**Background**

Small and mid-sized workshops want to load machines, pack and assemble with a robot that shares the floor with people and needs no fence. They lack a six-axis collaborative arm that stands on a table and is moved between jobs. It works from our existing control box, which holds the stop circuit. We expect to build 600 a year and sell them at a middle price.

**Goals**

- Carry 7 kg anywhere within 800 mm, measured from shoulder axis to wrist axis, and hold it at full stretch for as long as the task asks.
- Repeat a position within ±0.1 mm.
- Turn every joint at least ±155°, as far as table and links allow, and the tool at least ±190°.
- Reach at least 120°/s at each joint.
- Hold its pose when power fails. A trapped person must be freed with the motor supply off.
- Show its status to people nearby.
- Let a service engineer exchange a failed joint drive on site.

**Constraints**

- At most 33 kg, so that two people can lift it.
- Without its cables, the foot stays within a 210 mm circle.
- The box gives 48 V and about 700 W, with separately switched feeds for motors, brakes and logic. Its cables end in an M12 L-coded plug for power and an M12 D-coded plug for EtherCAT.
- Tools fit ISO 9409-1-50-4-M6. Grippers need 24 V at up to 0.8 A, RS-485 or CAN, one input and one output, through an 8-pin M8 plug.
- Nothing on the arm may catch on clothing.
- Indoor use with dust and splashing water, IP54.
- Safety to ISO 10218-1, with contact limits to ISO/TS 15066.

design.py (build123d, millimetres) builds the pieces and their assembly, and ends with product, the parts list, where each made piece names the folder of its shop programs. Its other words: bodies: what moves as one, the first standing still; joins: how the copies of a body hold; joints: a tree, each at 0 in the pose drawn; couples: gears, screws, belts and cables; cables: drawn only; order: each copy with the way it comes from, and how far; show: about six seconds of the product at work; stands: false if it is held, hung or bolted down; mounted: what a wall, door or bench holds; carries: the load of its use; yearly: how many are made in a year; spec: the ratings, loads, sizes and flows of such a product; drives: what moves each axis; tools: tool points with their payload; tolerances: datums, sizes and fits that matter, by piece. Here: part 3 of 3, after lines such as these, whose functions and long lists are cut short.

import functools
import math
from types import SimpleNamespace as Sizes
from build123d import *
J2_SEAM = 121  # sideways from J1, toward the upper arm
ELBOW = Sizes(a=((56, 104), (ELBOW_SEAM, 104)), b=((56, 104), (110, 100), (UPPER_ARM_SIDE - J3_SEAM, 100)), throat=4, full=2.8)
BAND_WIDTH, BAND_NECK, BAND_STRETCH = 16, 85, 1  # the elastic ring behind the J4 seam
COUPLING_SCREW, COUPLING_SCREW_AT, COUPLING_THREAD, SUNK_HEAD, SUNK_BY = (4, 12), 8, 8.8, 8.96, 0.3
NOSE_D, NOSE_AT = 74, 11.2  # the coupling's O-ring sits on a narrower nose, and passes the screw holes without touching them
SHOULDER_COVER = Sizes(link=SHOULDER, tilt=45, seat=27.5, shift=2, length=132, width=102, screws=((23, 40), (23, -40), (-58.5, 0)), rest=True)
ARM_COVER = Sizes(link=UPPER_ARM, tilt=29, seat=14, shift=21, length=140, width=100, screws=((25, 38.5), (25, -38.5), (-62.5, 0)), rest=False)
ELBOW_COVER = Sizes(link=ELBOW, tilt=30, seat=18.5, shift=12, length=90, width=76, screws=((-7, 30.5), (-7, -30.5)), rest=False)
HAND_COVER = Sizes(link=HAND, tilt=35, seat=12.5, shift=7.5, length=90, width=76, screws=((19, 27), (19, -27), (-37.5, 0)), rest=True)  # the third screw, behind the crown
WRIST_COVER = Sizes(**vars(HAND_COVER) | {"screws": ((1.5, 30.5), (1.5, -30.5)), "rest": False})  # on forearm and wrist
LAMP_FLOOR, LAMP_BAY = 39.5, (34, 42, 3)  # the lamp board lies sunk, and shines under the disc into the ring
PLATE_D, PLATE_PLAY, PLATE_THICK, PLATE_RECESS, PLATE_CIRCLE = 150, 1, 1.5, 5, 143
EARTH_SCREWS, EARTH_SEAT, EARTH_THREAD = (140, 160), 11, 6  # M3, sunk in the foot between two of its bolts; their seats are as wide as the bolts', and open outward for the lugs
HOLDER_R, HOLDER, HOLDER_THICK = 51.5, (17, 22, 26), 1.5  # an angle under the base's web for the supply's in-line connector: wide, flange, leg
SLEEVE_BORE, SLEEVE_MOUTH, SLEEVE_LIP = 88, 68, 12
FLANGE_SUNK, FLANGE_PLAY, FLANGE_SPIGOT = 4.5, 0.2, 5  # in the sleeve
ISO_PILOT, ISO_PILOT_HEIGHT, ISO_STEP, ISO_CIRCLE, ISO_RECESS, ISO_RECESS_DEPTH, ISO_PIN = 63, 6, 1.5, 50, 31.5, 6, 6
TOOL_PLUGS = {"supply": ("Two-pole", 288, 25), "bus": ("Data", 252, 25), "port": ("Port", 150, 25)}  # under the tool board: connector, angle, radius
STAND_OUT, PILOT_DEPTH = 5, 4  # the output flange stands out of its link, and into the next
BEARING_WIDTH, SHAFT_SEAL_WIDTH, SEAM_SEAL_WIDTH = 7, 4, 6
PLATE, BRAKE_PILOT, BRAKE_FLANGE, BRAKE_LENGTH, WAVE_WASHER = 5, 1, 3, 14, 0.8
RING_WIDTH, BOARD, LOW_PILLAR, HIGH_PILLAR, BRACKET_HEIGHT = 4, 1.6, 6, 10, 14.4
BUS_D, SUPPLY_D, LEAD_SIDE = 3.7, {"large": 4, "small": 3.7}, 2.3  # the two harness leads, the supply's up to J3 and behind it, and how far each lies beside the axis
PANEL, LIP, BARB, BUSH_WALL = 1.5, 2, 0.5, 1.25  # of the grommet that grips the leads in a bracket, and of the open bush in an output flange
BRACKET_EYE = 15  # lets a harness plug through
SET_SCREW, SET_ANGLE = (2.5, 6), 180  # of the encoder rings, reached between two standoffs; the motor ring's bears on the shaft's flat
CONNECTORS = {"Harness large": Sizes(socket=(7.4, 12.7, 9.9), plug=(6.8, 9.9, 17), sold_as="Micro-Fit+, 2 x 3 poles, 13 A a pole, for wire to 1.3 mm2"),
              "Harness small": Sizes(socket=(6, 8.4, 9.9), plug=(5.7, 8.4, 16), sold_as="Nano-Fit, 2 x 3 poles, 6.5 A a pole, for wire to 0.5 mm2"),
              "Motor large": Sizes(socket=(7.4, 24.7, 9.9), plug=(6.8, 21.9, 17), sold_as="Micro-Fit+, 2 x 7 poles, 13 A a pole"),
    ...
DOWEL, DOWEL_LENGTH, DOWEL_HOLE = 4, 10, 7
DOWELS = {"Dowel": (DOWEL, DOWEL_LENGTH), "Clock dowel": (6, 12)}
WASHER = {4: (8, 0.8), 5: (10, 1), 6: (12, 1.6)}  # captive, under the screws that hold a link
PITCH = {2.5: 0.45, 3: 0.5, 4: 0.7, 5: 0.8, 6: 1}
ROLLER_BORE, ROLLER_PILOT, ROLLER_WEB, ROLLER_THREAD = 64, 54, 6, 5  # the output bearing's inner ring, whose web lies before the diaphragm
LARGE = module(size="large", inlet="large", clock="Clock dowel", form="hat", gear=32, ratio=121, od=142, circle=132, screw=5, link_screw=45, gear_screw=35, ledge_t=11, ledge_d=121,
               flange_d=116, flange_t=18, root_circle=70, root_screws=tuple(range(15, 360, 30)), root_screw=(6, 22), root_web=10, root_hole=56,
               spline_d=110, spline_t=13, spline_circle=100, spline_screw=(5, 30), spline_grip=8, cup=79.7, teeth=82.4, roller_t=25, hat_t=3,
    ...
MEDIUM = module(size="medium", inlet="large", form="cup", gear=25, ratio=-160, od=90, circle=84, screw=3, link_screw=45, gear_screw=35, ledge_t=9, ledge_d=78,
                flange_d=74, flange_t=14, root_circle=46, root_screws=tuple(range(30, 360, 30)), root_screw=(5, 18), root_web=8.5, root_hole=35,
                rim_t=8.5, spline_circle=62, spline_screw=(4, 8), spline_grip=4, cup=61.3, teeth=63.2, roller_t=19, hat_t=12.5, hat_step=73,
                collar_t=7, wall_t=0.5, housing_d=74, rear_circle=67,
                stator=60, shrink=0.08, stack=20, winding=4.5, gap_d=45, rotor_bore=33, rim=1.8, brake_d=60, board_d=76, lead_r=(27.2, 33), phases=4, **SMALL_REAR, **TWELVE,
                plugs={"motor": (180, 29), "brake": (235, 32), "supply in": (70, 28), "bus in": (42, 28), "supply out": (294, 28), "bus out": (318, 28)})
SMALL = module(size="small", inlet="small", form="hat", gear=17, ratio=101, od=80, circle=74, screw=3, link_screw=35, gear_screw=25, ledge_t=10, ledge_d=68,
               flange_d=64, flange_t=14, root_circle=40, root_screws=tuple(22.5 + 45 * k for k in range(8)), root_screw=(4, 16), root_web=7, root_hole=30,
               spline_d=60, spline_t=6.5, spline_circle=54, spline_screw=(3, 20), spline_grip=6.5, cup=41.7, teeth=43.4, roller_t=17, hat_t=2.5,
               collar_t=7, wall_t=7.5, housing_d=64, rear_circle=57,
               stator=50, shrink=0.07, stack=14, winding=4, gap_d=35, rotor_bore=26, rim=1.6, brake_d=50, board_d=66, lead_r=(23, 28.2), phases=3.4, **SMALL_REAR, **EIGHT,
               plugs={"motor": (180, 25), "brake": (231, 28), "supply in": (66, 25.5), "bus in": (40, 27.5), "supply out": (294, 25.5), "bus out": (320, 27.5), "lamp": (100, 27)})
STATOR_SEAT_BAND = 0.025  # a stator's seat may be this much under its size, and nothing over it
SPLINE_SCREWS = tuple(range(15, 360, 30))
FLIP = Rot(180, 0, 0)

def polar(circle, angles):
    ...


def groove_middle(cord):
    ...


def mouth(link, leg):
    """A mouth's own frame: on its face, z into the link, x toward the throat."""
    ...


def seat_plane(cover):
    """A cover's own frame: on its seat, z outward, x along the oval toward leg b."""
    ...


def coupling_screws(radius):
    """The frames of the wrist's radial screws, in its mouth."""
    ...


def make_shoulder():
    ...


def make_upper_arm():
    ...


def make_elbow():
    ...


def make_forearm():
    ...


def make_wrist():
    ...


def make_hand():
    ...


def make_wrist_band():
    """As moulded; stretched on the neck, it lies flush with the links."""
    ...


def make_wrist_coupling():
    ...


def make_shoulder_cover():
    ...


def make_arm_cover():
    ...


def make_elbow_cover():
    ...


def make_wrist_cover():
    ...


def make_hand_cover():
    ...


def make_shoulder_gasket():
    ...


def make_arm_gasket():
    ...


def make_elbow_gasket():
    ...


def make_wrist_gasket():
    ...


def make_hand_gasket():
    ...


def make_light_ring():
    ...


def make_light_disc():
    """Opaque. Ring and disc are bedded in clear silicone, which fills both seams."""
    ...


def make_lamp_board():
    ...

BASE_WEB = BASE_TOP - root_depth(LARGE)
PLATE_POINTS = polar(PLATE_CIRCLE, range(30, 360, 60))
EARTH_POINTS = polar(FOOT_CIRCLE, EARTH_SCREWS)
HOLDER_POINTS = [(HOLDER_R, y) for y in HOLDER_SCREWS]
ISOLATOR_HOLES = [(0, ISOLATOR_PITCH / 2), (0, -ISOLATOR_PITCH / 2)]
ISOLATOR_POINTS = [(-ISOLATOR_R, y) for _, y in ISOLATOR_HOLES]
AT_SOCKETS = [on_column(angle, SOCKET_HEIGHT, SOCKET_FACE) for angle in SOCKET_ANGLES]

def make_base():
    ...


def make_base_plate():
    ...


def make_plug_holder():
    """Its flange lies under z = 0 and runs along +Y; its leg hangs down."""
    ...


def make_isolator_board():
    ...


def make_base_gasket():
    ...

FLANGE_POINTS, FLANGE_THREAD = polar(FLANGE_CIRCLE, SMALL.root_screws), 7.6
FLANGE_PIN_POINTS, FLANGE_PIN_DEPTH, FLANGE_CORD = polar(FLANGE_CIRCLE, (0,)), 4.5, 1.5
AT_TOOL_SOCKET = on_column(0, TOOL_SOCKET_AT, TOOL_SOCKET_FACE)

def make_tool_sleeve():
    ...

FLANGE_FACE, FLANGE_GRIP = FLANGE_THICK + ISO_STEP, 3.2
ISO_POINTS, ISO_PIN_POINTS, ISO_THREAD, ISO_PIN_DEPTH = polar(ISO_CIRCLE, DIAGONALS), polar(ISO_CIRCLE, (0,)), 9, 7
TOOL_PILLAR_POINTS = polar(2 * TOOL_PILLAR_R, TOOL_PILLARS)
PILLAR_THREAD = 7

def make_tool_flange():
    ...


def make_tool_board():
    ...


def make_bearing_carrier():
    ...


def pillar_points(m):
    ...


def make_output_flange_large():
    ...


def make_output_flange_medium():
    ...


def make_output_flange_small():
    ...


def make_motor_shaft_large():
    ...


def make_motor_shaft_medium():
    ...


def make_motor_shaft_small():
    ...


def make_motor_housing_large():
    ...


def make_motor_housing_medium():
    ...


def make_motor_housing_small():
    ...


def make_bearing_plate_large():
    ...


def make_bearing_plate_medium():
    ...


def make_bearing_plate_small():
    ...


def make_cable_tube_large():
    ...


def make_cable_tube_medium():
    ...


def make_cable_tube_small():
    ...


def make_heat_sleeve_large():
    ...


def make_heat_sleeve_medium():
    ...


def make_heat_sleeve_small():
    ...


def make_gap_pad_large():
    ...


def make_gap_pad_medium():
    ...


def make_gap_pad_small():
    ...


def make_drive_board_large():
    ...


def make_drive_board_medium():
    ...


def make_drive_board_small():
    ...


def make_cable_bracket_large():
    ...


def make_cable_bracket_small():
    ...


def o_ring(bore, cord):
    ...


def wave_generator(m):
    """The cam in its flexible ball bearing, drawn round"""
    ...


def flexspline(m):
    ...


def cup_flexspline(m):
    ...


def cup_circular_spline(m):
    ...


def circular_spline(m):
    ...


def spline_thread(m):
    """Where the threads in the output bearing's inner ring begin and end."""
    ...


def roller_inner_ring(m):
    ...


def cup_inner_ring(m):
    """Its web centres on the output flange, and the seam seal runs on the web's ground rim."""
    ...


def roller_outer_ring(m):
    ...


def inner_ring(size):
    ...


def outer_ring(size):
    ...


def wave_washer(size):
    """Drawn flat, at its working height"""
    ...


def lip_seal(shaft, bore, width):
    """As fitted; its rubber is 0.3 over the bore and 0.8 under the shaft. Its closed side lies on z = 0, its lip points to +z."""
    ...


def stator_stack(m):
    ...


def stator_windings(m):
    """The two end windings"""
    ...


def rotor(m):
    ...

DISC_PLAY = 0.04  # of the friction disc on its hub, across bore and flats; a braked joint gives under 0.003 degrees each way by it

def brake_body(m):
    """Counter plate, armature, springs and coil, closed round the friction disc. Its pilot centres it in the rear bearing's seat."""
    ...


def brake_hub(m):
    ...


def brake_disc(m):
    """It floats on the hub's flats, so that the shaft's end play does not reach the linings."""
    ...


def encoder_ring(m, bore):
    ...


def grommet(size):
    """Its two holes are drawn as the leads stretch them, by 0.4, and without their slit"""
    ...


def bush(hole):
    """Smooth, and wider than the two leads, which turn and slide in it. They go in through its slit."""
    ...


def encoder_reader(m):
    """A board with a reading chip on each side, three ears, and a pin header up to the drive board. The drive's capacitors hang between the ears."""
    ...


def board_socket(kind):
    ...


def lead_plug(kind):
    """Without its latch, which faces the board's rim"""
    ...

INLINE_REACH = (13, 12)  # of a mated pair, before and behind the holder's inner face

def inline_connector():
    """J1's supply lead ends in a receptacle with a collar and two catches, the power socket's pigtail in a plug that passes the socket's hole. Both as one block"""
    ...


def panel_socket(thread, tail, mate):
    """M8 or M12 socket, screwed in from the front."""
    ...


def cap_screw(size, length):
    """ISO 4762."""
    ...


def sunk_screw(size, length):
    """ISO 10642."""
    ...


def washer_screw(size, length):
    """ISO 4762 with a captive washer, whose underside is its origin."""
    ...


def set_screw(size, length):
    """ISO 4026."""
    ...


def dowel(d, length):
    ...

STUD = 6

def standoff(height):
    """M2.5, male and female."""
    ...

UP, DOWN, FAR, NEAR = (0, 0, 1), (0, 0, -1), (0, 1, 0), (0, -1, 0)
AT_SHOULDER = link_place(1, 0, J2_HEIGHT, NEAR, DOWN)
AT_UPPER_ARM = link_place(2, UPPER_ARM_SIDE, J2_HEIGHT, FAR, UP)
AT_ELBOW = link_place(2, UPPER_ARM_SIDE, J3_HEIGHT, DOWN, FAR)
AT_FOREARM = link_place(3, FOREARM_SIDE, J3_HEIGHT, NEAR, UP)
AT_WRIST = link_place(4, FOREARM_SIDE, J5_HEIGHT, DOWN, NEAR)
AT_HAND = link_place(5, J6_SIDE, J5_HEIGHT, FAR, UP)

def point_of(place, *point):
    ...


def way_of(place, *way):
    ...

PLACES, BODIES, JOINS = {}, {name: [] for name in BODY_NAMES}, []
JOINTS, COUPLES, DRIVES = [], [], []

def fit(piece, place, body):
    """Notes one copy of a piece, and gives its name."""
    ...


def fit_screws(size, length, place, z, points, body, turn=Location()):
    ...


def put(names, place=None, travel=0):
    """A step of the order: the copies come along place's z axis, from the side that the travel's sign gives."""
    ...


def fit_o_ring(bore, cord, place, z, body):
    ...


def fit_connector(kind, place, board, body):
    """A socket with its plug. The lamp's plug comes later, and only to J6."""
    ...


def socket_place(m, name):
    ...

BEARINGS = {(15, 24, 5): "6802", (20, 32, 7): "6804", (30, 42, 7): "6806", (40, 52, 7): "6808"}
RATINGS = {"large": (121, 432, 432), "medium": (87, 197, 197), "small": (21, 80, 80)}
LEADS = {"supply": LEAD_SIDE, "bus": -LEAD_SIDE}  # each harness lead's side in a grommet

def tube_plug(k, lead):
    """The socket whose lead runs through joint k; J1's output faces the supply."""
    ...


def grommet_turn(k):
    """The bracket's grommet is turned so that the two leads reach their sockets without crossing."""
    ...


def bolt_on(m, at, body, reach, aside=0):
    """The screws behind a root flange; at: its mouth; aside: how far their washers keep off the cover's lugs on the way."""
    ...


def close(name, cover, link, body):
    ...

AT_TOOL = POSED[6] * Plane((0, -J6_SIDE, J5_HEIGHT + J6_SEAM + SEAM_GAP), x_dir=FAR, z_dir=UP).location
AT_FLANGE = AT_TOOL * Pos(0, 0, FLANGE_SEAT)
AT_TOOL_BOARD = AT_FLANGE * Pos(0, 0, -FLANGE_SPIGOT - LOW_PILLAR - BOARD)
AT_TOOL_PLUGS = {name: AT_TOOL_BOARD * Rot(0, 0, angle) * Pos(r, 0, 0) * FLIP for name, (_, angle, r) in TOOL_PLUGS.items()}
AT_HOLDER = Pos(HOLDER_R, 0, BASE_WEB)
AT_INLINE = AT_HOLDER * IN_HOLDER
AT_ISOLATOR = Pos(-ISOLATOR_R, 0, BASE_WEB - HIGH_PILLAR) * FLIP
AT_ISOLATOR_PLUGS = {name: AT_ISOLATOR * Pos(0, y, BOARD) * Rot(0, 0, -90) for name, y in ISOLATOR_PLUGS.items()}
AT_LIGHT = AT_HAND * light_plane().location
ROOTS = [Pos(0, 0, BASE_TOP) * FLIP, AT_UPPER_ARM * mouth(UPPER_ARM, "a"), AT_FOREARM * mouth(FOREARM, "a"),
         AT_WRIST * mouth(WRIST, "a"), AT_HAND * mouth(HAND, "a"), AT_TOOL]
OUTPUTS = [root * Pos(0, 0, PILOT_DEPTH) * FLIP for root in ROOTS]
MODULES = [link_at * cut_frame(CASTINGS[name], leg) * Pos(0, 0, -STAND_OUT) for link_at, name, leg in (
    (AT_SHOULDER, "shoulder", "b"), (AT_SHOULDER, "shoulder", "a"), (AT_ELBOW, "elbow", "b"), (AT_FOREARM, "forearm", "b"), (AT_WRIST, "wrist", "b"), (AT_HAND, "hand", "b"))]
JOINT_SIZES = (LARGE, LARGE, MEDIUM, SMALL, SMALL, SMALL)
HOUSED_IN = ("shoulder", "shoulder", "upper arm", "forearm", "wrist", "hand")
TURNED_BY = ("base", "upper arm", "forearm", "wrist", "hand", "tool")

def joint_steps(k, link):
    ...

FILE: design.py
def fit_column():
    """The shoulder with both its modules, and the base under it. J1 gets all its plugs before J2 goes in, and its leads are joined in the base from below."""
    shoulder, base, level = fit("Shoulder", AT_SHOULDER, "shoulder"), fit("Base", Location(), "base"), Location()
    foot = [put(base), put(fit_screws(3, 5, level, EARTH_SEAT, EARTH_POINTS, "base"), level, 20),
            *(put(fit(name, at, "base"), at, 20) for name, at in zip(("Power socket", "Bus socket"), AT_SOCKETS))]
    holder, inline, isolator = fit("Plug holder", AT_HOLDER, "base"), fit("Supply connector", AT_INLINE, "base"), fit("Isolator board", AT_ISOLATOR, "base")
    pillars = [fit("Standoff high", Pos(x, y, BASE_WEB) * FLIP, "base") for x, y in ISOLATOR_POINTS]
    JOINS.append([inline, holder, "snap"])
    steps = [put(shoulder), *joint_steps(1, shoulder), *joint_steps(2, shoulder), {"group": "foot", "steps": foot}, put("@foot", level, -15),
             *bolt_on(LARGE, ROOTS[0], "base", 90), put(holder, level, -65), put(fit_screws(3, 6, level, BASE_WEB - HOLDER_THICK, HOLDER_POINTS, "base", FLIP), level, -65),
             put(inline, AT_INLINE, -16), put(pillars, level, -65),
             {"group": "isolator", "steps": [put(isolator), *(fit_connector("Data", at, isolator, "base") for at in AT_ISOLATOR_PLUGS.values())]}, put("@isolator", level, -65),
             put(fit_screws(2.5, 6, AT_ISOLATOR, BOARD, ISOLATOR_HOLES, "base"), level, -65),
             put(fit("Base gasket", Pos(0, 0, PLATE_RECESS), "base"), level, -10),
             put(fit("Base plate", Pos(0, 0, PLATE_RECESS - PLATE_THICK), "base"), level, -10),
             put(fit_screws(3, 6, level, PLATE_RECESS - PLATE_THICK, PLATE_POINTS, "base", FLIP), level, -15)]
    return [{"group": "column", "steps": steps}, put("@column")]


def fit_arm():
    """Links are screwed on through their corner openings, the wrist from outside. A module comes out once the link on its output is off.
    J2, J3, J5 and J6 are plugged in through the corner openings, J4 before it slides into its mouth.
    The status light goes in before J6: its lead is taped along the empty hand's wall, and its plug waits in the corner opening."""
    steps = [put(fit("Upper arm", AT_UPPER_ARM, "upper arm"), ROOTS[1], 15), *bolt_on(LARGE, ROOTS[1], "upper arm", 170)]
    root = AT_ELBOW * mouth(ELBOW, "a")
    pin, elbow = fit("Dowel", root * Pos(MEDIUM.root_circle / 2, 0, PILOT_DEPTH - DOWEL_LENGTH / 2), "upper arm"), fit("Elbow", AT_ELBOW, "upper arm")
    seal = fit_o_ring(MEDIUM.o_rings[2], MEDIUM.cord, root, PILOT_DEPTH - groove_middle(MEDIUM.cord), "upper arm")
    steps += [put(pin, root, 10), put(seal, root, 10), put(elbow, root, 15), *bolt_on(MEDIUM, root, "upper arm", 125, 3.5), *joint_steps(3, elbow)]
    forearm = fit("Forearm", AT_FOREARM, "forearm")
    steps += [put(forearm, ROOTS[2], 15), *bolt_on(MEDIUM, ROOTS[2], "forearm", 130, 3.5), *joint_steps(4, forearm)]
    coupling, wrist, band = fit("Wrist coupling", ROOTS[3], "wrist"), fit("Wrist", AT_WRIST, "wrist"), fit("Wrist band", ROOTS[3], "wrist")
    seal = fit_o_ring(NOSE_D - 2 * SMALL.cord, SMALL.cord, ROOTS[3], BAND_WIDTH - groove_middle(SMALL.cord), "wrist")
    radial = [ROOTS[3] * place for place in coupling_screws(BAND_NECK / 2 - SUNK_BY)]
    steps += [put(coupling, ROOTS[3], 15), *bolt_on(SMALL, ROOTS[3], "wrist", 25), put(seal, ROOTS[3], 10), put(wrist, ROOTS[3], 25),
              *(put(fit("Sunk screw", at, "wrist"), at, 20) for at in radial),
              {"put": [band], "in_place": "threaded"},  # it waits on the forearm, stretched, and is slid over the screws
              *joint_steps(5, wrist)]
    hand, lamp = fit("Hand", AT_HAND, "hand"), fit("Lamp board", AT_LIGHT * Pos(0, 0, LAMP_FLOOR), "hand")
    lens, disc = fit("Light ring", AT_LIGHT, "hand"), fit("Light disc", AT_LIGHT, "hand")
    plug = fit("Lamp plug", MODULES[5] * socket_place(SMALL, "lamp"), "hand")
    way_out = [way_of(MODULES[5], 0, 0, 30), way_of(AT_HAND, 0, 10, -25), way_of(AT_HAND * seat_plane(HAND_COVER).location, 0, 0, 50)]
    steps += [put(hand, ROOTS[4], 15), *bolt_on(SMALL, ROOTS[4], "hand", 125), *(put(piece, AT_LIGHT, 15) for piece in (lamp, lens, disc)),
              *joint_steps(6, hand), {"put": [plug], "path": way_out}]
    JOINS.extend([[pin, "Upper arm-1", "press"], [band, wrist, "press"], [disc, lens, "glue"], *([piece, hand, "glue"] for piece in (lamp, lens, disc))])
    return steps


def fit_tool_end():
    """The board is plugged in while the flange is held a hand's width over the sleeve; the leads' loops then settle in the sleeve."""
    socket_at = AT_TOOL * AT_TOOL_SOCKET
    sleeve, flange, board = fit("Tool sleeve", AT_TOOL, "tool"), fit("Tool flange", AT_FLANGE, "tool"), fit("Tool board", AT_TOOL_BOARD, "tool")
    pillars = [fit("Standoff low", AT_FLANGE * Pos(x, y, -FLANGE_SPIGOT) * FLIP, "tool") for x, y in TOOL_PILLAR_POINTS]
    pin = fit("Dowel", AT_FLANGE * Pos(*FLANGE_PIN_POINTS[0], FLANGE_PIN_DEPTH - 1 - DOWEL_LENGTH), "tool")
    seal = fit_o_ring(SLEEVE_MOUTH - 2 * FLANGE_CORD, FLANGE_CORD, AT_FLANGE, groove_middle(FLANGE_CORD) - FLANGE_SPIGOT, "tool")
    JOINS.append([pin, sleeve, "press"])
    screws = fit_screws(2.5, 6, AT_TOOL_BOARD, 0, TOOL_PILLAR_POINTS, "tool", FLIP)
    built = [put(flange), put(seal, AT_TOOL, -10), put(pillars, AT_TOOL, -15), put(board, AT_TOOL, -10), put(screws, AT_TOOL, -25),
             *(fit_connector(TOOL_PLUGS[name][0], at, board, "tool") for name, at in AT_TOOL_PLUGS.items())]
    return [put(sleeve, AT_TOOL, 15), *bolt_on(SMALL, AT_TOOL, "tool", 60), put(fit("Tool socket", socket_at, "tool"), socket_at, 15), put(pin, AT_TOOL, 20),
            {"group": "flange", "steps": built}, put("@flange", AT_TOOL, 60), put(fit_screws(3, 10, AT_FLANGE, FLANGE_GRIP, FLANGE_POINTS, "tool"), AT_TOOL, 20)]


ORDER = [*fit_column(), *fit_arm(), *fit_tool_end(),
         *close("Shoulder", SHOULDER_COVER, "Shoulder", "shoulder"), *close("Arm", ARM_COVER, "Upper arm", "upper arm"),
         *close("Elbow", ELBOW_COVER, "Elbow", "upper arm"), *close("Wrist", WRIST_COVER, "Forearm", "forearm"),
         *close("Wrist", WRIST_COVER, "Wrist", "wrist"), *close("Hand", HAND_COVER, "Hand", "hand")]


# ---------------------------------------------------------------- harness
# Each section is made and tested with its plugs on: they pass tubes and eyes, and the slit grommet and bush are laid round the leads afterwards.
# A section is loose wires, gripped only in its joint's bracket. From there to its far plug it is free, so that the loop in the next link shares the joint's twist.
LOOP, LOOP_FOOT = 12.5, 17  # bend radius over a drive board, and the height at which the bend begins
MOTOR_BOW = (30, 48)  # each bundle of a motor's lead leans toward the axis, clear of the cover's ledge


def via(body, place, point, way):
    return [body, point_of(place, *point), way_of(place, *Vector(way).normalized())]


def backward(points):
    return [[body, point, [-v for v in way]] for body, point, way in reversed(points)]


def plug_back(m, name):
    return socket_place(m, name).position + Vector(0, 0, CONNECTORS[m.plugs[name][0]].plug[2])


def rise(k, start, way, radius=LOOP, height=LOOP_FOOT):
    """A lead that rises from a point over drive board k, and levels off along way."""
    body, at = HOUSED_IN[k - 1], MODULES[k - 1]
    foot, way = Vector(start.X, start.Y, JOINT_SIZES[k - 1].z_top + height), Vector(way[0], way[1]).normalized()
    straight = [via(body, at, foot, UP)] if foot.Z - start.Z > 2 else []
    return [via(body, at, start, UP), *straight, via(body, at, foot + (way + Vector(UP)) * radius, way)]


def arch(k, start, end, radius=LOOP, height=LOOP_FOOT, bow=0):
    """A lead from one point over drive board k to another; bow: the angle by which it leans to its right."""
    span = Vector(end.X - start.X, end.Y - start.Y)
    half_round = span.length < 2.6 * radius
    ways = (span, -span) if half_round else (span.rotate(Axis.Z, -bow), -span.rotate(Axis.Z, bow))
    first, second = (rise(k, point, tuple(way), span.length / 2 if half_round else radius, height) for point, way in zip((start, end), ways))
    return [*first[:len(first) - half_round], *backward(second)]


def plug_in(k, lead, angle):
    """The end of a lead that comes level from the side at this angle, and bends down into its socket on drive board k."""
    return backward(rise(k, plug_back(JOINT_SIZES[k - 1], f"{lead} in"), polar(2, (angle,))[0]))


def coil(body, place, radius, angles, heights):
    """A service loop: a helix between two angles and two heights."""
    (first, last), (low, high) = angles, heights
    steps = math.ceil(abs(last - first) / 60)
    way = (0, radius * math.radians(last - first), high - low)
    return [via(body, place * Rot(0, 0, first + (last - first) * k / steps), (radius, 0, low + (high - low) * k / steps), way) for k in range(steps + 1)]


def through_joint(k, lead):
    """From a plug in a loop over the bracket, through its grommet and the cable tube, and out of the open bush."""
    m, side, out = JOINT_SIZES[k - 1], LEADS[lead], OUTPUTS[k - 1]
    eye = grommet_turn(k) * Pos(0, side, m.z_top)
    end, lay = math.copysign(90, side), Vector(*tuple((out.inverse() * MODULES[k - 1] * eye).position)[:2]).get_signed_angle(Vector(0, side))
    return [*arch(k, plug_back(m, tube_plug(k, lead)), eye.position), *coil(TURNED_BY[k - 1], out, LEAD_SIDE, (end + lay, end), (m.z_top, 8))[1:-1],
            *(via(TURNED_BY[k - 1], out, (0, side, z), DOWN) for z in (8, -PANEL))]


def into_plug(body, place, kind, radius, way):
    """The end of a lead that comes along way, in its socket's frame, and bends into the plug."""
    back, way = Vector(0, 0, CONNECTORS[kind].plug[2]), Vector(way).normalized()
    return [via(body, place, back + (Vector(UP) - way) * radius, way), via(body, place, back, DOWN)]


def base_leads(lead):
    """A panel socket's pigtail, and the loop from its far end to J1. The supply's is joined at the holder, the bus's through the isolator board."""
    side, tail = LEADS[lead], AT_SOCKETS[list(LEADS).index(lead)] * Pos(0, 0, -15)
    if lead == "supply":
        level, mated = AT_INLINE.position.Z, AT_INLINE * Pos(0, 0, INLINE_REACH[0])
        pigtail = [via("base", Location(), (tail.position + mated.position) / 2, (1, -0.1, 0)), via("base", mated, (0, 0, 0), DOWN)]
        start, turns = [via("base", AT_INLINE, (0, 0, -INLINE_REACH[1]), DOWN)], [((20, -42, level - 1), (-1, 0, 0)), ((-27, -12, level - 3), FAR), ((-14, side + 0.5, level - 2), (1, 0, 0.2))]
    else:
        level = AT_ISOLATOR.position.Z - BOARD - CONNECTORS["Data"].plug[2] - LOOP
        pigtail = into_plug("base", AT_ISOLATOR_PLUGS["cable"], "Data", LOOP, (-1, -0.9, 0))
        start = backward(into_plug("base", AT_ISOLATOR_PLUGS["arm"], "Data", LOOP, (1, -0.9, 0)))
        turns = [((-12, -42, level), (1, 0, 0)), ((1, -20, level + 2), (-0.1, 1, 0.2))]
    loop = [*start, *(via("base", Location(), *turn) for turn in turns), *backward(through_joint(1, lead))]
    return [via("base", tail, (0, 0, 0), DOWN), *pigtail], loop


def harness(lead):
    """The pigtail of a panel socket, and the seven sections of the lead that follows it."""
    side, k = LEADS[lead], list(LEADS).index(lead)
    out, into = ((AT_SHOULDER.inverse() * MODULES[j] * Pos(plug_back(LARGE, f"{lead} {end}"))).position for j, end in enumerate(("out", "in")))
    bend = (J2_SEAM + STAND_OUT - LARGE.z_top - LOOP_FOOT - LOOP + 1, (out.Y + into.Y) / 2, into.Z + LOOP - 1.5)
    shoulder = [*rise(1, plug_back(LARGE, f"{lead} out"), FAR)[:-1], via("shoulder", AT_SHOULDER, bend, (0, -0.1, -1)), *plug_in(2, lead, 0)[1:]]
    upper_arm = [*through_joint(2, lead), via("upper arm", AT_UPPER_ARM, (55, -side, 0), (-1, 0, 0)), via("upper arm", AT_UPPER_ARM, (0, -side, 60), UP),
                 via("upper arm", AT_UPPER_ARM, (-side, -side, 300), UP), via("upper arm", AT_ELBOW, (50, side - 3, -1 - side), (-1, -0.15, -0.1)), *plug_in(3, lead, (-80, -50)[k])]
    # J4's loop lets its module stand 125 further out, clear of the forearm's mouth
    angle = SMALL.plugs[f"{lead} in"][1]
    forearm = [*through_joint(3, lead), via("forearm", AT_FOREARM, (50, -side, 0), (-1, 0, 0)), *coil("forearm", MODULES[3], 28 - side, (-90, angle - 625), (207, 148 - 2 * side)),
               *plug_in(4, lead, angle + 95)]
    wrist = [*through_joint(4, lead), via("wrist", ROOTS[3], (10, -side, 31), (1, 0, 0.6)), *coil("wrist", ROOTS[3], 28 + side, (60, 475), (44, 57 - side)), *plug_in(5, lead, 15)]
    hand = [*through_joint(5, lead), via("hand", AT_HAND, (52, -side, 0), (-1, 0, 0)), *coil("hand", MODULES[5], 27 - side, (270, angle + 90), (175, 157 - 2 * side)),
            *plug_in(6, lead, angle + 105)]
    # the tool board's loop lets the flange be lifted by 80
    kind, angle, _ = TOOL_PLUGS[lead]
    tool = [*through_joint(6, lead), via("tool", AT_TOOL, (13, -side, 19), (1, 0, 0)), *coil("tool", AT_TOOL, 36.5 + side, (50, angle - 75), (16, 14.5)),
            *into_plug("tool", AT_TOOL_PLUGS[lead], kind, 11.8, (-0.2, -1, 0))]
    sections = [*base_leads(lead), shoulder, upper_arm, forearm, wrist, hand, tool]
    sizes = [SUPPLY_D["large"]] * 4 + [SUPPLY_D["small"]] * 4 if lead == "supply" else [BUS_D] * 8
    return [{"d": d, "finish": ("red plastic", "green plastic")[k], "through": section} for d, section in zip(sizes, sections)]


def module_leads(k):
    """The motor's phases with its thermistor's pair, and the brake's pair: up their notch, past the drive board, and over into their plugs."""
    m, body, at = JOINT_SIZES[k - 1], HOUSED_IN[k - 1], MODULES[k - 1]
    (low, high), notch, clear = m.lead_r, Rot(0, 0, m.lead_angle), m.z_foot + 5
    leads = []
    for n, side in enumerate(m.bundles):
        plug = plug_back(m, "motor") + Vector(0, m.phases * (len(m.bundles) - 1 - 2 * n)).rotate(Axis.Z, m.plugs["motor"][1])
        over = arch(k, (notch * Pos(high, side, m.z_board - 2)).position, plug, 3.1 * m.phases, bow=MOTOR_BOW[n])
        leads.append({"d": m.phases, "finish": "blue plastic", "through": [*(via(body, at * notch, (low, side, z), UP) for z in (m.z_plate - 4, clear)), *over]})
    out, side = m.brake_lead
    over = arch(k, (notch * Pos(high + out, side, m.z_board - 2)).position, plug_back(m, "brake"), 5, CONNECTORS["Two-pole"].plug[2], -20)
    return [*leads, {"d": 1.4, "finish": "red silicone", "through": [via(body, at * notch, (low + out, side, clear), UP), *over]}]


LAMP_LEAD_R, LAMP_LOOP = 35.1, 6  # between J6's heat sleeve and the hand's wall; its bend over the drive board
LAMP_RISE = Vector(*polar(2 * LAMP_LEAD_R, (130,))[0], SMALL.z_top)
LAMP_LEAD = [via("hand", AT_LIGHT, (0, 0, LAMP_FLOOR), DOWN), via("hand", AT_LIGHT, (-4.4, 0, LAMP_LEAD_R), (-1, 0, 0)),
             via("hand", MODULES[5], (-LAMP_LEAD_R, 0, 80), UP), *coil("hand", MODULES[5], LAMP_LEAD_R, (170, 138), (91, 105)), *arch(6, LAMP_RISE, plug_back(SMALL, "lamp"), LAMP_LOOP, 11)]
PORT_LEAD = [via("tool", AT_TOOL * AT_TOOL_SOCKET, (0, 0, -10), DOWN), via("tool", AT_TOOL, (27, -11, 21), (0, -1, 0)), *coil("tool", AT_TOOL, 36, (-65, -140), (23, 22.5)),
             *into_plug("tool", AT_TOOL_PLUGS["port"], "Port", 9.5, (-0.3, 1, 0))]


# ---------------------------------------------------------------- parts list
def made(name, material, finish):
    return {name: {"folder": name.lower().replace(" ", "_"), "material": material, "finish": finish}}


def bought(name, sold_as, material, finish, grams, threads=()):
    return {name: {"bought": sold_as, "material": material, "finish": finish, "grams": grams, **({"threads": list(threads)} if threads else {})}}


def threads_at(size, z0, z1, points=((0, 0),), male=False, pitch=None):
    return [{"male": male, "d": size, "pitch": pitch or PITCH[size], "from": [x, y, z0], "to": [x, y, z1]} for x, y in points]


WHITE, WHITE_PLASTIC = "#f3f3f1 paint", "#f3f3f1 plastic"
PIECES = {}
for name in ("Shoulder", "Upper arm", "Elbow", "Forearm", "Wrist", "Hand"):
    PIECES |= made(name, "aluminium A356", WHITE)
for name in ("Shoulder", "Arm", "Elbow", "Wrist", "Hand"):
    PIECES |= made(f"{name} cover", "PC-ABS", WHITE_PLASTIC) | made(f"{name} gasket", "foam", "grey foam")
for name, finish in (("Base", "aluminium"), ("Tool flange", "aluminium"), ("Tool sleeve", WHITE), ("Wrist coupling", "aluminium"), ("Bearing carrier", "aluminium")):
    PIECES |= made(name, "aluminium 6061-T6", finish)
PIECES |= made("Base plate", "aluminium 5052-H32", "aluminium") | made("Plug holder", "aluminium 5052-H32", "aluminium")
PIECES |= made("Light ring", "PC", "#9fc0e8 plastic") | made("Light disc", "PC-ABS", WHITE_PLASTIC)
PIECES |= made("Wrist band", "silicone", "#f3f3f1 silicone") | made("Base gasket", "foam", "grey foam")
PIECES |= made("Lamp board", "FR4", "green") | made("Tool board", "FR4", "green") | made("Isolator board", "FR4", "green")

# motor: W, rated and peak N m; gear: rated, start-stop and momentary N m; brake: N m, W; then grams of wave generator, flexspline, circular spline,
# output bearing (outer, inner), stator, windings, rotor, brake (body, hub, disc), seam seal
# Through a gear that passes 70% forward and 75% backward, the motors give the joints' ratings, and the brakes hold 2.4 times weight and payload or more.
# Moves are planned under the gears' start-stop torque; the drives' limits and the brakes' slip lie under their momentary torque.
CATALOGUE = {"large": ((500, 1.6, 6.7), (137, 353, 686), (3, 12), (250, 170, 380, 980, 650, 290, 170, 190, 400, 30, 15, 40)),
             "medium": ((330, 0.78, 2.4), (87, 229, 408), (1, 7), (140, 50, 250, 275, 260, 145, 55, 115, 220, 13, 7, 15)),
             "small": ((100, 0.32, 1.2), (24, 54, 110), (0.62, 5), (45, 40, 60, 215, 140, 65, 35, 50, 150, 13, 7, 12))}
for m in (LARGE, MEDIUM, SMALL):
    motor, gear, brake, grams = CATALOGUE[m.size]
    motor = f"frameless torque motor {m.stator} x {m.stack}, bore {m.rotor_bore}, 48 V, {motor[0]} W, {motor[1]} N m, peak {motor[2]} N m, with winding thermistor 10k"
    reduction, bore = (m.ratio - 1, m.teeth + 1) if m.form == "hat" else (-m.ratio, ROLLER_BORE)
    gear = f"strain wave reducer, high-torque {m.form} component set {m.gear}, {reduction} to 1, {gear[0]} N m, start-stop {gear[1]} N m, momentary {gear[2]} N m"
    gear += f", circular spline flange {m.od} across" * (m.form == "cup")
    brake = f"spring-applied brake {brake[0]} N m, 48 V {brake[1]} W, hollow, with pilot and floating disc, play on its hub {DISC_PLAY} at most, {m.brake_d} x {BRAKE_LENGTH}"
    rollers = f"bolted crossed roller bearing {bore:.0f} x {m.od} x {m.roller_t}" + ", with flanged inner ring" * (m.form == "cup")
    spline_threads = threads_at(m.spline_screw[0], *spline_thread(m), polar(m.spline_circle, SPLINE_SCREWS))
    rows = [("Wave generator", gear, "bearing steel", "bright steel", ()), ("Flexspline", gear, "alloy steel", "bright steel", ()),
            ("Circular spline", gear, "ductile iron", "grey steel", ()), ("Output bearing outer ring", rollers, "bearing steel", "ground steel", ()),
            ("Output bearing inner ring", rollers, "bearing steel", "ground steel", spline_threads), ("Stator", motor, "laminated silicon steel", "steel", ()),
            ("Windings", motor, "copper, potted", "copper", ()), ("Rotor", motor, "steel ring with neodymium magnets", "nickel", ()),
            ("Brake body", brake, "mild steel S235", "zinc steel", threads_at(2.5, m.z_pillar, m.z_pillar - PILLAR_THREAD, pillar_points(m))),
            ("Brake hub", brake, "steel C45", "steel", ()), ("Brake disc", brake, "steel disc with linings", "black linings", ()),
            ("Seam seal", f"rotary shaft seal {m.flange_d} x {m.seal_d} x {SEAM_SEAL_WIDTH}, nbr", "rubber", "black rubber", ())]
    for (name, sold_as, material, finish, threads), weight in zip(rows, grams):
        PIECES |= bought(f"{name} {m.size}", sold_as, material, finish, weight, threads)
    PIECES |= made(f"Output flange {m.size}", "aluminium 7075-T6", "aluminium") | made(f"Motor shaft {m.size}", "alloy steel 42CrMo4", "ground steel")
    for name in ("Motor housing", "Bearing plate", "Cable tube", "Heat sleeve"):
        PIECES |= made(f"{name} {m.size}", "aluminium 6061-T6", "aluminium")
    PIECES |= made(f"Drive board {m.size}", "FR4", "green") | made(f"Gap pad {m.size}", "silicone", "grey silicone")
    size, length = m.root_screw
    PIECES |= bought(f"Washer screw M{size}x{length}", f"socket head cap screw M{size} x {length}, class 12.9, with captive hardened washer {WASHER[size][0]}", "alloy steel", "blackened steel",
                     {4: 2.6, 5: 4.7, 6: 8}[size], threads_at(size, 0, WASHER[size][1] - length, male=True))
for m, grams in ((LARGE, (6, 2, 30, 35, 12)), (SMALL, (2.5, 1, 12, 14, 6))):
    PIECES |= made(f"Cable bracket {m.rear}", "PA6-GF30", "black plastic")
    PIECES |= bought(f"Grommet {m.rear}", f"slit rubber grommet with strain relief, cables of {SUPPLY_D[m.rear]} and {BUS_D}, for a {BRACKET_EYE} mm hole, {PANEL} mm panel", "rubber", "black rubber", 1)
    PIECES |= bought(f"Bush {m.eye}", f"open snap bushing, slit, for a {m.eye} mm hole, {PANEL} mm panel", "pa66", "black plastic", 0.3)
    PIECES |= bought(f"Shaft seal {m.rear}", f"rotary shaft seal {m.seal_land} x {m.shaft_seal} x {SHAFT_SEAL_WIDTH}, fkm", "rubber", "brown rubber", grams[0])
    PIECES |= bought(f"Wave washer {m.rear}", f"wave spring washer for bearing {BEARINGS[m.end_bearing]}, 2.5 high, 60 N at {WAVE_WASHER}", "spring steel", "blackened steel", grams[1])
    for name, bore, weight in (("Motor", m.ring_bore, grams[2]), ("Output", m.tube[0], grams[3])):
        thread = {"male": False, "d": SET_SCREW[0], "pitch": PITCH[SET_SCREW[0]], "from": [m.ring_d / 2, 0, RING_WIDTH / 2], "to": [bore / 2, 0, RING_WIDTH / 2]}
        PIECES |= bought(f"{name} encoder ring {m.rear}", f"axial magnetic encoder ring {m.ring_d} on a set screw hub, bore {bore:g}", "stainless steel 430", "steel", weight, [thread])
    PIECES |= bought(f"Encoder reader {m.rear}", f"absolute magnetic encoder reader for rings {m.ring_d}, two tracks, 16 bit, 3.3 V", "FR4", "blue", grams[4])
# The motor shafts' bearings have the wider clearance C3, of which their seats leave 0.003 to 0.025
RING_GRAMS = {"6804": ((10, 8), ", clearance C3"), "6806": ((14, 11), ""), "6808": ((18, 14), ", clearance C3")}
for size, number in BEARINGS.items():
    for k, name in enumerate((f"Bearing {number} outer ring", f"Bearing {number} inner ring")):
        if number in RING_GRAMS:
            grams, clearance = RING_GRAMS[number]
            PIECES |= bought(name, "thin section bearing {} x {} x {}, radial, sealed".format(*size) + clearance, "bearing steel", "ground steel", grams[k])
        else:
            PIECES[name] = {"bought": f"BEARING {number}"}
for name, height in (("low", LOW_PILLAR), ("high", HIGH_PILLAR)):
    PIECES |= bought(f"Standoff {name}", f"male-female hexagon standoff M2.5 x {height} + {STUD}, 5 across flats, brass", "brass", "brass", height / 6,
                     threads_at(2.5, 0, -STUD, male=True) + threads_at(2.5, height, height - 5.2))
for kind, connector in CONNECTORS.items():
    for name in ("socket", "plug"):
        PIECES |= bought(f"{kind} {name}", f"latching connector pair {connector.sold_as}, keyed", "pa66", "white plastic" if "JST" in connector.sold_as else "black plastic",
                         round(math.prod(connector.socket) / 750, 1))
PIECES |= bought("Supply connector", "latching in-line connector Micro-Fit+, 2 x 3 poles, 13 A a pole, keyed, panel receptacle with plug", "pa66", "black plastic", 3)
for name, sold_as in (("Power", "L-coded, 4 pins and earth, 63 V, 16 A"), ("Bus", "D-coded, 4 pins, shielded, 100 Mbit/s")):
    PIECES |= bought(f"{name} socket", f"screw-in panel socket M12, {sold_as}", "brass, nickel plated", "nickel", 22, threads_at(16, 0, -15, male=True, pitch=1.5))
PIECES |= bought("Tool socket", "screw-in panel socket M8, A-coded, 8 pins, 30 V, 1.5 A", "brass, nickel plated", "nickel", 7, threads_at(10, 0, -10, male=True, pitch=1))
PIECES |= {name: {"bought": "ISO2338 {}x{}".format(*size)} for name, size in DOWELS.items()}
PIECES["Set screw"] = {"bought": "ISO4026 M{}x{}".format(*SET_SCREW)}
PIECES["Sunk screw"] = {"bought": "ISO10642 M{}x{}".format(*COUPLING_SCREW)}
PIECES |= {name: {"bought": f"ORING {name.split()[1]}"} for name in PLACES if name.startswith("O-ring")}
PIECES |= {name: {"bought": f"ISO4762 {name.split()[1]}"} for name in PLACES if name.startswith("Screw")}


def copies(name, piece):
    return [place * piece for place in PLACES[name]]


if __name__ == "__main__":
    assembly = Compound(children=[
        *copies("Shoulder", make_shoulder()),  # Shoulder
        *copies("Upper arm", make_upper_arm()),  # Upper arm
        *copies("Elbow", make_elbow()),  # Elbow
        *copies("Forearm", make_forearm()),  # Forearm
        *copies("Wrist", make_wrist()),  # Wrist
        *copies("Hand", make_hand()),  # Hand
        *copies("Shoulder cover", make_shoulder_cover()),  # Shoulder cover
        *copies("Shoulder gasket", make_shoulder_gasket()),  # Shoulder gasket
        *copies("Arm cover", make_arm_cover()),  # Arm cover
        *copies("Arm gasket", make_arm_gasket()),  # Arm gasket
        *copies("Elbow cover", make_elbow_cover()),  # Elbow cover
        *copies("Elbow gasket", make_elbow_gasket()),  # Elbow gasket
        *copies("Wrist cover", make_wrist_cover()),  # Wrist cover
        *copies("Wrist gasket", make_wrist_gasket()),  # Wrist gasket
        *copies("Hand cover", make_hand_cover()),  # Hand cover
        *copies("Hand gasket", make_hand_gasket()),  # Hand gasket
        *copies("Base", make_base()),  # Base
        *copies("Tool flange", make_tool_flange()),  # Tool flange
        *copies("Tool sleeve", make_tool_sleeve()),  # Tool sleeve
        *copies("Wrist coupling", make_wrist_coupling()),  # Wrist coupling
        *copies("Base plate", make_base_plate()),  # Base plate
        *copies("Plug holder", make_plug_holder()),  # Plug holder
        *copies("Light ring", make_light_ring()),  # Light ring
        *copies("Light disc", make_light_disc()),  # Light disc
        *copies("Wrist band", make_wrist_band()),  # Wrist band
        *copies("Base gasket", make_base_gasket()),  # Base gasket
        *copies("Lamp board", make_lamp_board()),  # Lamp board
        *copies("Tool board", make_tool_board()),  # Tool board
        *copies("Isolator board", make_isolator_board()),  # Isolator board
        *copies("Wave generator large", wave_generator(LARGE)),  # Wave generator large
        *copies("Flexspline large", flexspline(LARGE)),  # Flexspline large
        *copies("Circular spline large", circular_spline(LARGE)),  # Circular spline large
        *copies("Output bearing outer ring large", roller_outer_ring(LARGE)),  # Output bearing outer ring large
        *copies("Output bearing inner ring large", roller_inner_ring(LARGE)),  # Output bearing inner ring large
        *copies("Stator large", stator_stack(LARGE)),  # Stator large

        *copies("Windings large", stator_windings(LARGE)),  # Windings large
        *copies("Rotor large", rotor(LARGE)),  # Rotor large
        *copies("Brake body large", brake_body(LARGE)),  # Brake body large
        *copies("Brake hub large", brake_hub(LARGE)),  # Brake hub large
        *copies("Brake disc large", brake_disc(LARGE)),  # Brake disc large
        *copies("Seam seal large", lip_seal(LARGE.hub_d, LARGE.seal_d, SEAM_SEAL_WIDTH)),  # Seam seal large
        *copies("Output flange large", make_output_flange_large()),  # Output flange large
        *copies("Motor shaft large", make_motor_shaft_large()),  # Motor shaft large
        *copies("Motor housing large", make_motor_housing_large()),  # Motor housing large
        *copies("Bearing plate large", make_bearing_plate_large()),  # Bearing plate large
        *copies("Cable tube large", make_cable_tube_large()),  # Cable tube large
        *copies("Heat sleeve large", make_heat_sleeve_large()),  # Heat sleeve large
        *copies("Drive board large", make_drive_board_large()),  # Drive board large
        *copies("Gap pad large", make_gap_pad_large()),  # Gap pad large
        *copies("Washer screw M6x22", washer_screw(6, 22)),  # Washer screw M6x22
        *copies("Wave generator medium", wave_generator(MEDIUM)),  # Wave generator medium
        *copies("Flexspline medium", cup_flexspline(MEDIUM)),  # Flexspline medium
        *copies("Circular spline medium", cup_circular_spline(MEDIUM)),  # Circular spline medium
        *copies("Output bearing outer ring medium", roller_outer_ring(MEDIUM)),  # Output bearing outer ring medium
        *copies("Output bearing inner ring medium", cup_inner_ring(MEDIUM)),  # Output bearing inner ring medium
        *copies("Stator medium", stator_stack(MEDIUM)),  # Stator medium
        *copies("Windings medium", stator_windings(MEDIUM)),  # Windings medium
        *copies("Rotor medium", rotor(MEDIUM)),  # Rotor medium
        *copies("Brake body medium", brake_body(MEDIUM)),  # Brake body medium
        *copies("Brake hub medium", brake_hub(MEDIUM)),  # Brake hub medium
        *copies("Brake disc medium", brake_disc(MEDIUM)),  # Brake disc medium
        *copies("Seam seal medium", lip_seal(MEDIUM.hub_d, MEDIUM.seal_d, SEAM_SEAL_WIDTH)),  # Seam seal medium
        *copies("Output flange medium", make_output_flange_medium()),  # Output flange medium
        *copies("Bearing carrier", make_bearing_carrier()),  # Bearing carrier
        *copies("Motor shaft medium", make_motor_shaft_medium()),  # Motor shaft medium
        *copies("Motor housing medium", make_motor_housing_medium()),  # Motor housing medium
        *copies("Bearing plate medium", make_bearing_plate_medium()),  # Bearing plate medium
        *copies("Cable tube medium", make_cable_tube_medium()),  # Cable tube medium
        *copies("Heat sleeve medium", make_heat_sleeve_medium()),  # Heat sleeve medium
        *copies("Drive board medium", make_drive_board_medium()),  # Drive board medium
        *copies("Gap pad medium", make_gap_pad_medium()),  # Gap pad medium
        *copies("Washer screw M5x18", washer_screw(5, 18)),  # Washer screw M5x18
        *copies("Wave generator small", wave_generator(SMALL)),  # Wave generator small
        *copies("Flexspline small", flexspline(SMALL)),  # Flexspline small
        *copies("Circular spline small", circular_spline(SMALL)),  # Circular spline small
        *copies("Output bearing outer ring small", roller_outer_ring(SMALL)),  # Output bearing outer ring small
        *copies("Output bearing inner ring small", roller_inner_ring(SMALL)),  # Output bearing inner ring small
        *copies("Stator small", stator_stack(SMALL)),  # Stator small
        *copies("Windings small", stator_windings(SMALL)),  # Windings small
        *copies("Rotor small", rotor(SMALL)),  # Rotor small
        *copies("Brake body small", brake_body(SMALL)),  # Brake body small
        *copies("Brake hub small", brake_hub(SMALL)),  # Brake hub small
        *copies("Brake disc small", brake_disc(SMALL)),  # Brake disc small
        *copies("Seam seal small", lip_seal(SMALL.hub_d, SMALL.seal_d, SEAM_SEAL_WIDTH)),  # Seam seal small
        *copies("Output flange small", make_output_flange_small()),  # Output flange small
        *copies("Motor shaft small", make_motor_shaft_small()),  # Motor shaft small
        *copies("Motor housing small", make_motor_housing_small()),  # Motor housing small
        *copies("Bearing plate small", make_bearing_plate_small()),  # Bearing plate small
        *copies("Cable tube small", make_cable_tube_small()),  # Cable tube small
        *copies("Heat sleeve small", make_heat_sleeve_small()),  # Heat sleeve small
        *copies("Drive board small", make_drive_board_small()),  # Drive board small
        *copies("Gap pad small", make_gap_pad_small()),  # Gap pad small
        *copies("Washer screw M4x16", washer_screw(4, 16)),  # Washer screw M4x16
        *copies("Cable bracket large", make_cable_bracket_large()),  # Cable bracket large
        *copies("Shaft seal large", lip_seal(LARGE.seal_land, LARGE.shaft_seal, SHAFT_SEAL_WIDTH)),  # Shaft seal large
        *copies("Wave washer large", wave_washer(LARGE.end_bearing)),  # Wave washer large
        *copies("Motor encoder ring large", encoder_ring(LARGE, LARGE.ring_bore)),  # Motor encoder ring large
        *copies("Output encoder ring large", encoder_ring(LARGE, LARGE.tube[0])),  # Output encoder ring large
        *copies("Encoder reader large", encoder_reader(LARGE)),  # Encoder reader large
        *copies("Cable bracket small", make_cable_bracket_small()),  # Cable bracket small
        *copies("Shaft seal small", lip_seal(SMALL.seal_land, SMALL.shaft_seal, SHAFT_SEAL_WIDTH)),  # Shaft seal small
        *copies("Wave washer small", wave_washer(SMALL.end_bearing)),  # Wave washer small
        *copies("Motor encoder ring small", encoder_ring(SMALL, SMALL.ring_bore)),  # Motor encoder ring small
        *copies("Output encoder ring small", encoder_ring(SMALL, SMALL.tube[0])),  # Output encoder ring small
        *copies("Encoder reader small", encoder_reader(SMALL)),  # Encoder reader small
        *copies("Bearing 6802 outer ring", outer_ring(SMALL.tube_bearing)),  # Bearing 6802 outer ring
        *copies("Bearing 6802 inner ring", inner_ring(SMALL.tube_bearing)),  # Bearing 6802 inner ring
        *copies("Bearing 6804 outer ring", outer_ring(SMALL.end_bearing)),  # Bearing 6804 outer ring
        *copies("Bearing 6804 inner ring", inner_ring(SMALL.end_bearing)),  # Bearing 6804 inner ring
        *copies("Bearing 6806 outer ring", outer_ring(LARGE.tube_bearing)),  # Bearing 6806 outer ring
        *copies("Bearing 6806 inner ring", inner_ring(LARGE.tube_bearing)),  # Bearing 6806 inner ring
        *copies("Bearing 6808 outer ring", outer_ring(LARGE.end_bearing)),  # Bearing 6808 outer ring
        *copies("Bearing 6808 inner ring", inner_ring(LARGE.end_bearing)),  # Bearing 6808 inner ring
        *copies("Grommet large", grommet("large")),  # Grommet large
        *copies("Grommet small", grommet("small")),  # Grommet small
        *copies("Bush 15", bush(LARGE.eye)),  # Bush 15
        *copies("Bush 12", bush(SMALL.eye)),  # Bush 12
        *copies("Standoff low", standoff(LOW_PILLAR)),  # Standoff low
        *copies("Standoff high", standoff(HIGH_PILLAR)),  # Standoff high
        *copies("Harness large socket", board_socket("Harness large")),  # Harness large socket
        *copies("Harness large plug", lead_plug("Harness large")),  # Harness large plug
        *copies("Harness small socket", board_socket("Harness small")),  # Harness small socket
        *copies("Harness small plug", lead_plug("Harness small")),  # Harness small plug
        *copies("Motor large socket", board_socket("Motor large")),  # Motor large socket
        *copies("Motor large plug", lead_plug("Motor large")),  # Motor large plug
        *copies("Motor small socket", board_socket("Motor small")),  # Motor small socket
        *copies("Motor small plug", lead_plug("Motor small")),  # Motor small plug
        *copies("Data socket", board_socket("Data")),  # Data socket
        *copies("Data plug", lead_plug("Data")),  # Data plug
        *copies("Lamp socket", board_socket("Lamp")),  # Lamp socket
        *copies("Lamp plug", lead_plug("Lamp")),  # Lamp plug
        *copies("Port socket", board_socket("Port")),  # Port socket
        *copies("Port plug", lead_plug("Port")),  # Port plug
        *copies("Two-pole socket", board_socket("Two-pole")),  # Two-pole socket
        *copies("Two-pole plug", lead_plug("Two-pole")),  # Two-pole plug
        *copies("Supply connector", inline_connector()),  # Supply connector
        *copies("Power socket", panel_socket(16, 15, 12)),  # Power socket
        *copies("Bus socket", panel_socket(16, 15, 12)),  # Bus socket
        *copies("Tool socket", panel_socket(10, 10, 8)),  # Tool socket
        *copies("Dowel", dowel(*DOWELS["Dowel"])),  # Dowel
        *copies("Clock dowel", dowel(*DOWELS["Clock dowel"])),  # Clock dowel
        *copies("Set screw", set_screw(*SET_SCREW)),  # Set screw
        *copies("Sunk screw", sunk_screw(*COUPLING_SCREW)),  # Sunk screw
        *copies("O-ring 115x1.5", o_ring(115, 1.5)),  # O-ring 115x1.5
        *copies("O-ring 85x1.5", o_ring(85, 1.5)),  # O-ring 85x1.5
        *copies("O-ring 113x1.5", o_ring(113, 1.5)),  # O-ring 113x1.5
        *copies("O-ring 72x1", o_ring(72, 1)),  # O-ring 72x1
        *copies("O-ring 75x1", o_ring(75, 1)),  # O-ring 75x1
        *copies("O-ring 54x1", o_ring(54, 1)),  # O-ring 54x1
        *copies("O-ring 65x1", o_ring(65, 1)),  # O-ring 65x1
        *copies("O-ring 46x1", o_ring(46, 1)),  # O-ring 46x1
        *copies("O-ring 62x1", o_ring(62, 1)),  # O-ring 62x1
        *copies("O-ring 65x1.5", o_ring(65, 1.5)),  # O-ring 65x1.5
        *copies("Screw M3x20", cap_screw(3, 20)),  # Screw M3x20
        *copies("Screw M3x5", cap_screw(3, 5)),  # Screw M3x5
        *copies("Screw M3x16", cap_screw(3, 16)),  # Screw M3x16
        *copies("Screw M5x35", cap_screw(5, 35)),  # Screw M5x35
        *copies("Screw M5x30", cap_screw(5, 30)),  # Screw M5x30
        *copies("Screw M2.5x16", cap_screw(2.5, 16)),  # Screw M2.5x16
        *copies("Screw M5x45", cap_screw(5, 45)),  # Screw M5x45
        *copies("Screw M3x6", cap_screw(3, 6)),  # Screw M3x6
        *copies("Screw M3x25", cap_screw(3, 25)),  # Screw M3x25
        *copies("Screw M4x8", cap_screw(4, 8)),  # Screw M4x8
        *copies("Screw M6x16", cap_screw(6, 16)),  # Screw M6x16
        *copies("Screw M3x45", cap_screw(3, 45)),  # Screw M3x45
        *copies("Screw M3x35", cap_screw(3, 35)),  # Screw M3x35
        *copies("Screw M2.5x6", cap_screw(2.5, 6)),  # Screw M2.5x6
        *copies("Screw M3x10", cap_screw(3, 10)),  # Screw M3x10
    ])

TOLERANCES = {f"Motor housing {m.size}": {"features": [{"at": [(m.stator - m.shrink) / 2, 0, m.z_stack + m.stack / 2], "size": [-STATOR_SEAT_BAND, 0]}]} for m in (LARGE, MEDIUM, SMALL)}
ISO_FITS = (((0, ISO_PILOT / 2), ISO_PILOT_HEIGHT, "h8"), ((0, ISO_RECESS / 2), ISO_RECESS_DEPTH, "H7"), (ISO_PIN_POINTS[0], ISO_PIN_DEPTH, "H7"))  # ISO 9409-1: pilot, recess and pin hole
TOLERANCES["Tool flange"] = {"features": [{"at": [*point, FLANGE_FACE - depth / 2], "size": band, "position": 0.05} for point, depth, band in ISO_FITS]}

product = {
    "name": "Six-axis collaborative robot arm, 7 kg",
    "yearly": 600,
    "pieces": PIECES,
    "bodies": BODIES,
    "joins": JOINS,
    "tolerances": TOLERANCES,
    "joints": JOINTS,  # the controller keeps the ranges, and keeps the links off each other and off the table
    "couples": COUPLES,  # a strain wave gear's teeth and its oval cam are not drawn
    "drives": DRIVES,
    "tools": [{"on": "Tool flange-1", "at": point_of(AT_FLANGE, 0, 0, FLANGE_FACE), "payload_kg": 7}],
    "carries": [{"on": ["Tool flange-1"], "newtons": 69}],
    # Rails. The control box holds their fuses, the braking resistor, the stop button and its safety relay. Three of 48 V and their common return come in at the
    # power socket, and run by the red lead from drive board to drive board; no board joins them. Up to J3 it is four wires of 0.8 mm2 and two of 0.25, in Micro-Fit+ plugs
    # (26 A on two poles, for a return of 17 A at most); behind J3 four of 0.5 mm2 and two of 0.25, in Nano-Fit plugs (13 A, for 10 A); to the tool board two of 0.25 in a sleeve.
    # Drive rail, 15 A at most, and behind J3 a fuse of 8 A on its drive board: the bridges alone. Two contactors in series cut it 0.5 s after a stop, when the drives have braked and the brakes hold.
    # Brake rail, 1 A: the six coils, each behind a 0.5 A fuse, and each board's gate enable. Two contacts of the safety relay in series cut it with the contactors.
    #   Then every gate driver is off and every brake closes, whatever the firmware does and whatever a sinking arm feeds into the drive rail; a 33 V clamp drops the coils fast.
    #   To free a person, a key switch on the box feeds this rail with the contactors open. The gate drivers then run on the logic rail alone, and short their motors by the low side;
    #   a held button opens one brake at a time, and only while its driver reports no fault. The arm sinks at about 5 degrees a second.
    # Logic rail, 1 A: stays on. Behind a 1 A fuse each board makes 12 V, 0.3 A and 3.3 V, 0.5 A of it, for gate driver, controller, EtherCAT slave and encoder reader.
    #   It alone goes on to the tool board, where a second converter makes 24 V of it: 1 A, through a switch that limits at 1.3 A and shuts off at a short, by the grey lead to the tool socket, on two poles of the port's plug.
    # Each motor: its drive board's bridge, by the blue lead, which also brings the winding's thermistor. J1 and J2: rated 12 A, for a second 38 A, on four poles a phase
    #   (52 A); J3: 8 and 18 A, J4 to J6: 2.5 and 9 A, on two poles a phase (26 A). The shunts read to 70 A on the large board, and to 35 A on the others.
    # Each brake: its drive board's brake switch, which is read back, by the thin red lead. Each encoder reader: its pin header into the drive board,
    #   which counts J6's whole turns and stores them when the brake closes.
    # Status light: 12 V through the lamp switch of J6's drive board, by the white lead. EtherCAT: bus socket, the isolator board's transformer, then the green lead from board to board.
    # Each lead of several wires is drawn as one round cable
    "cables": [*harness("supply"), *harness("bus"), *(lead for k in range(1, 7) for lead in module_leads(k)),
               {"d": 1.6, "finish": "white plastic", "through": LAMP_LEAD}, {"d": 3, "finish": "grey plastic", "through": PORT_LEAD}],
    "order": ORDER,
    "show": [{"move": {"j1": 50, "j2": 35, "j3": 5, "j5": -40}, "seconds": 1.4},
             {"move": {"j2": 52, "j3": 10, "j5": -62, "j6": 110}, "seconds": 0.9},
             {"light": True, "seconds": 0.3},
             {"move": {"j2": 15, "j3": -10, "j5": -5}, "seconds": 0.8},
             {"move": {"j1": -60, "j2": 30, "j3": -15, "j4": 80, "j5": -40, "j6": -110}, "seconds": 1.6},
             {"move": {"j1": 0, "j2": 0, "j3": 0, "j4": 0, "j5": 0, "j6": 0}, "seconds": 1.2}],
    "spec": {"grams": 29000, "volts": 48, "watts": 700, "ip": 54, "mates": [["Tool flange-1", "PCD 50"]],
             "loads": [{"joint": drive["joint"], "newton_metres": RATINGS[m.size][2]} for drive, m in zip(DRIVES, JOINT_SIZES)]},
    "stands": False,
    "mounted": ["Base-1"],
}
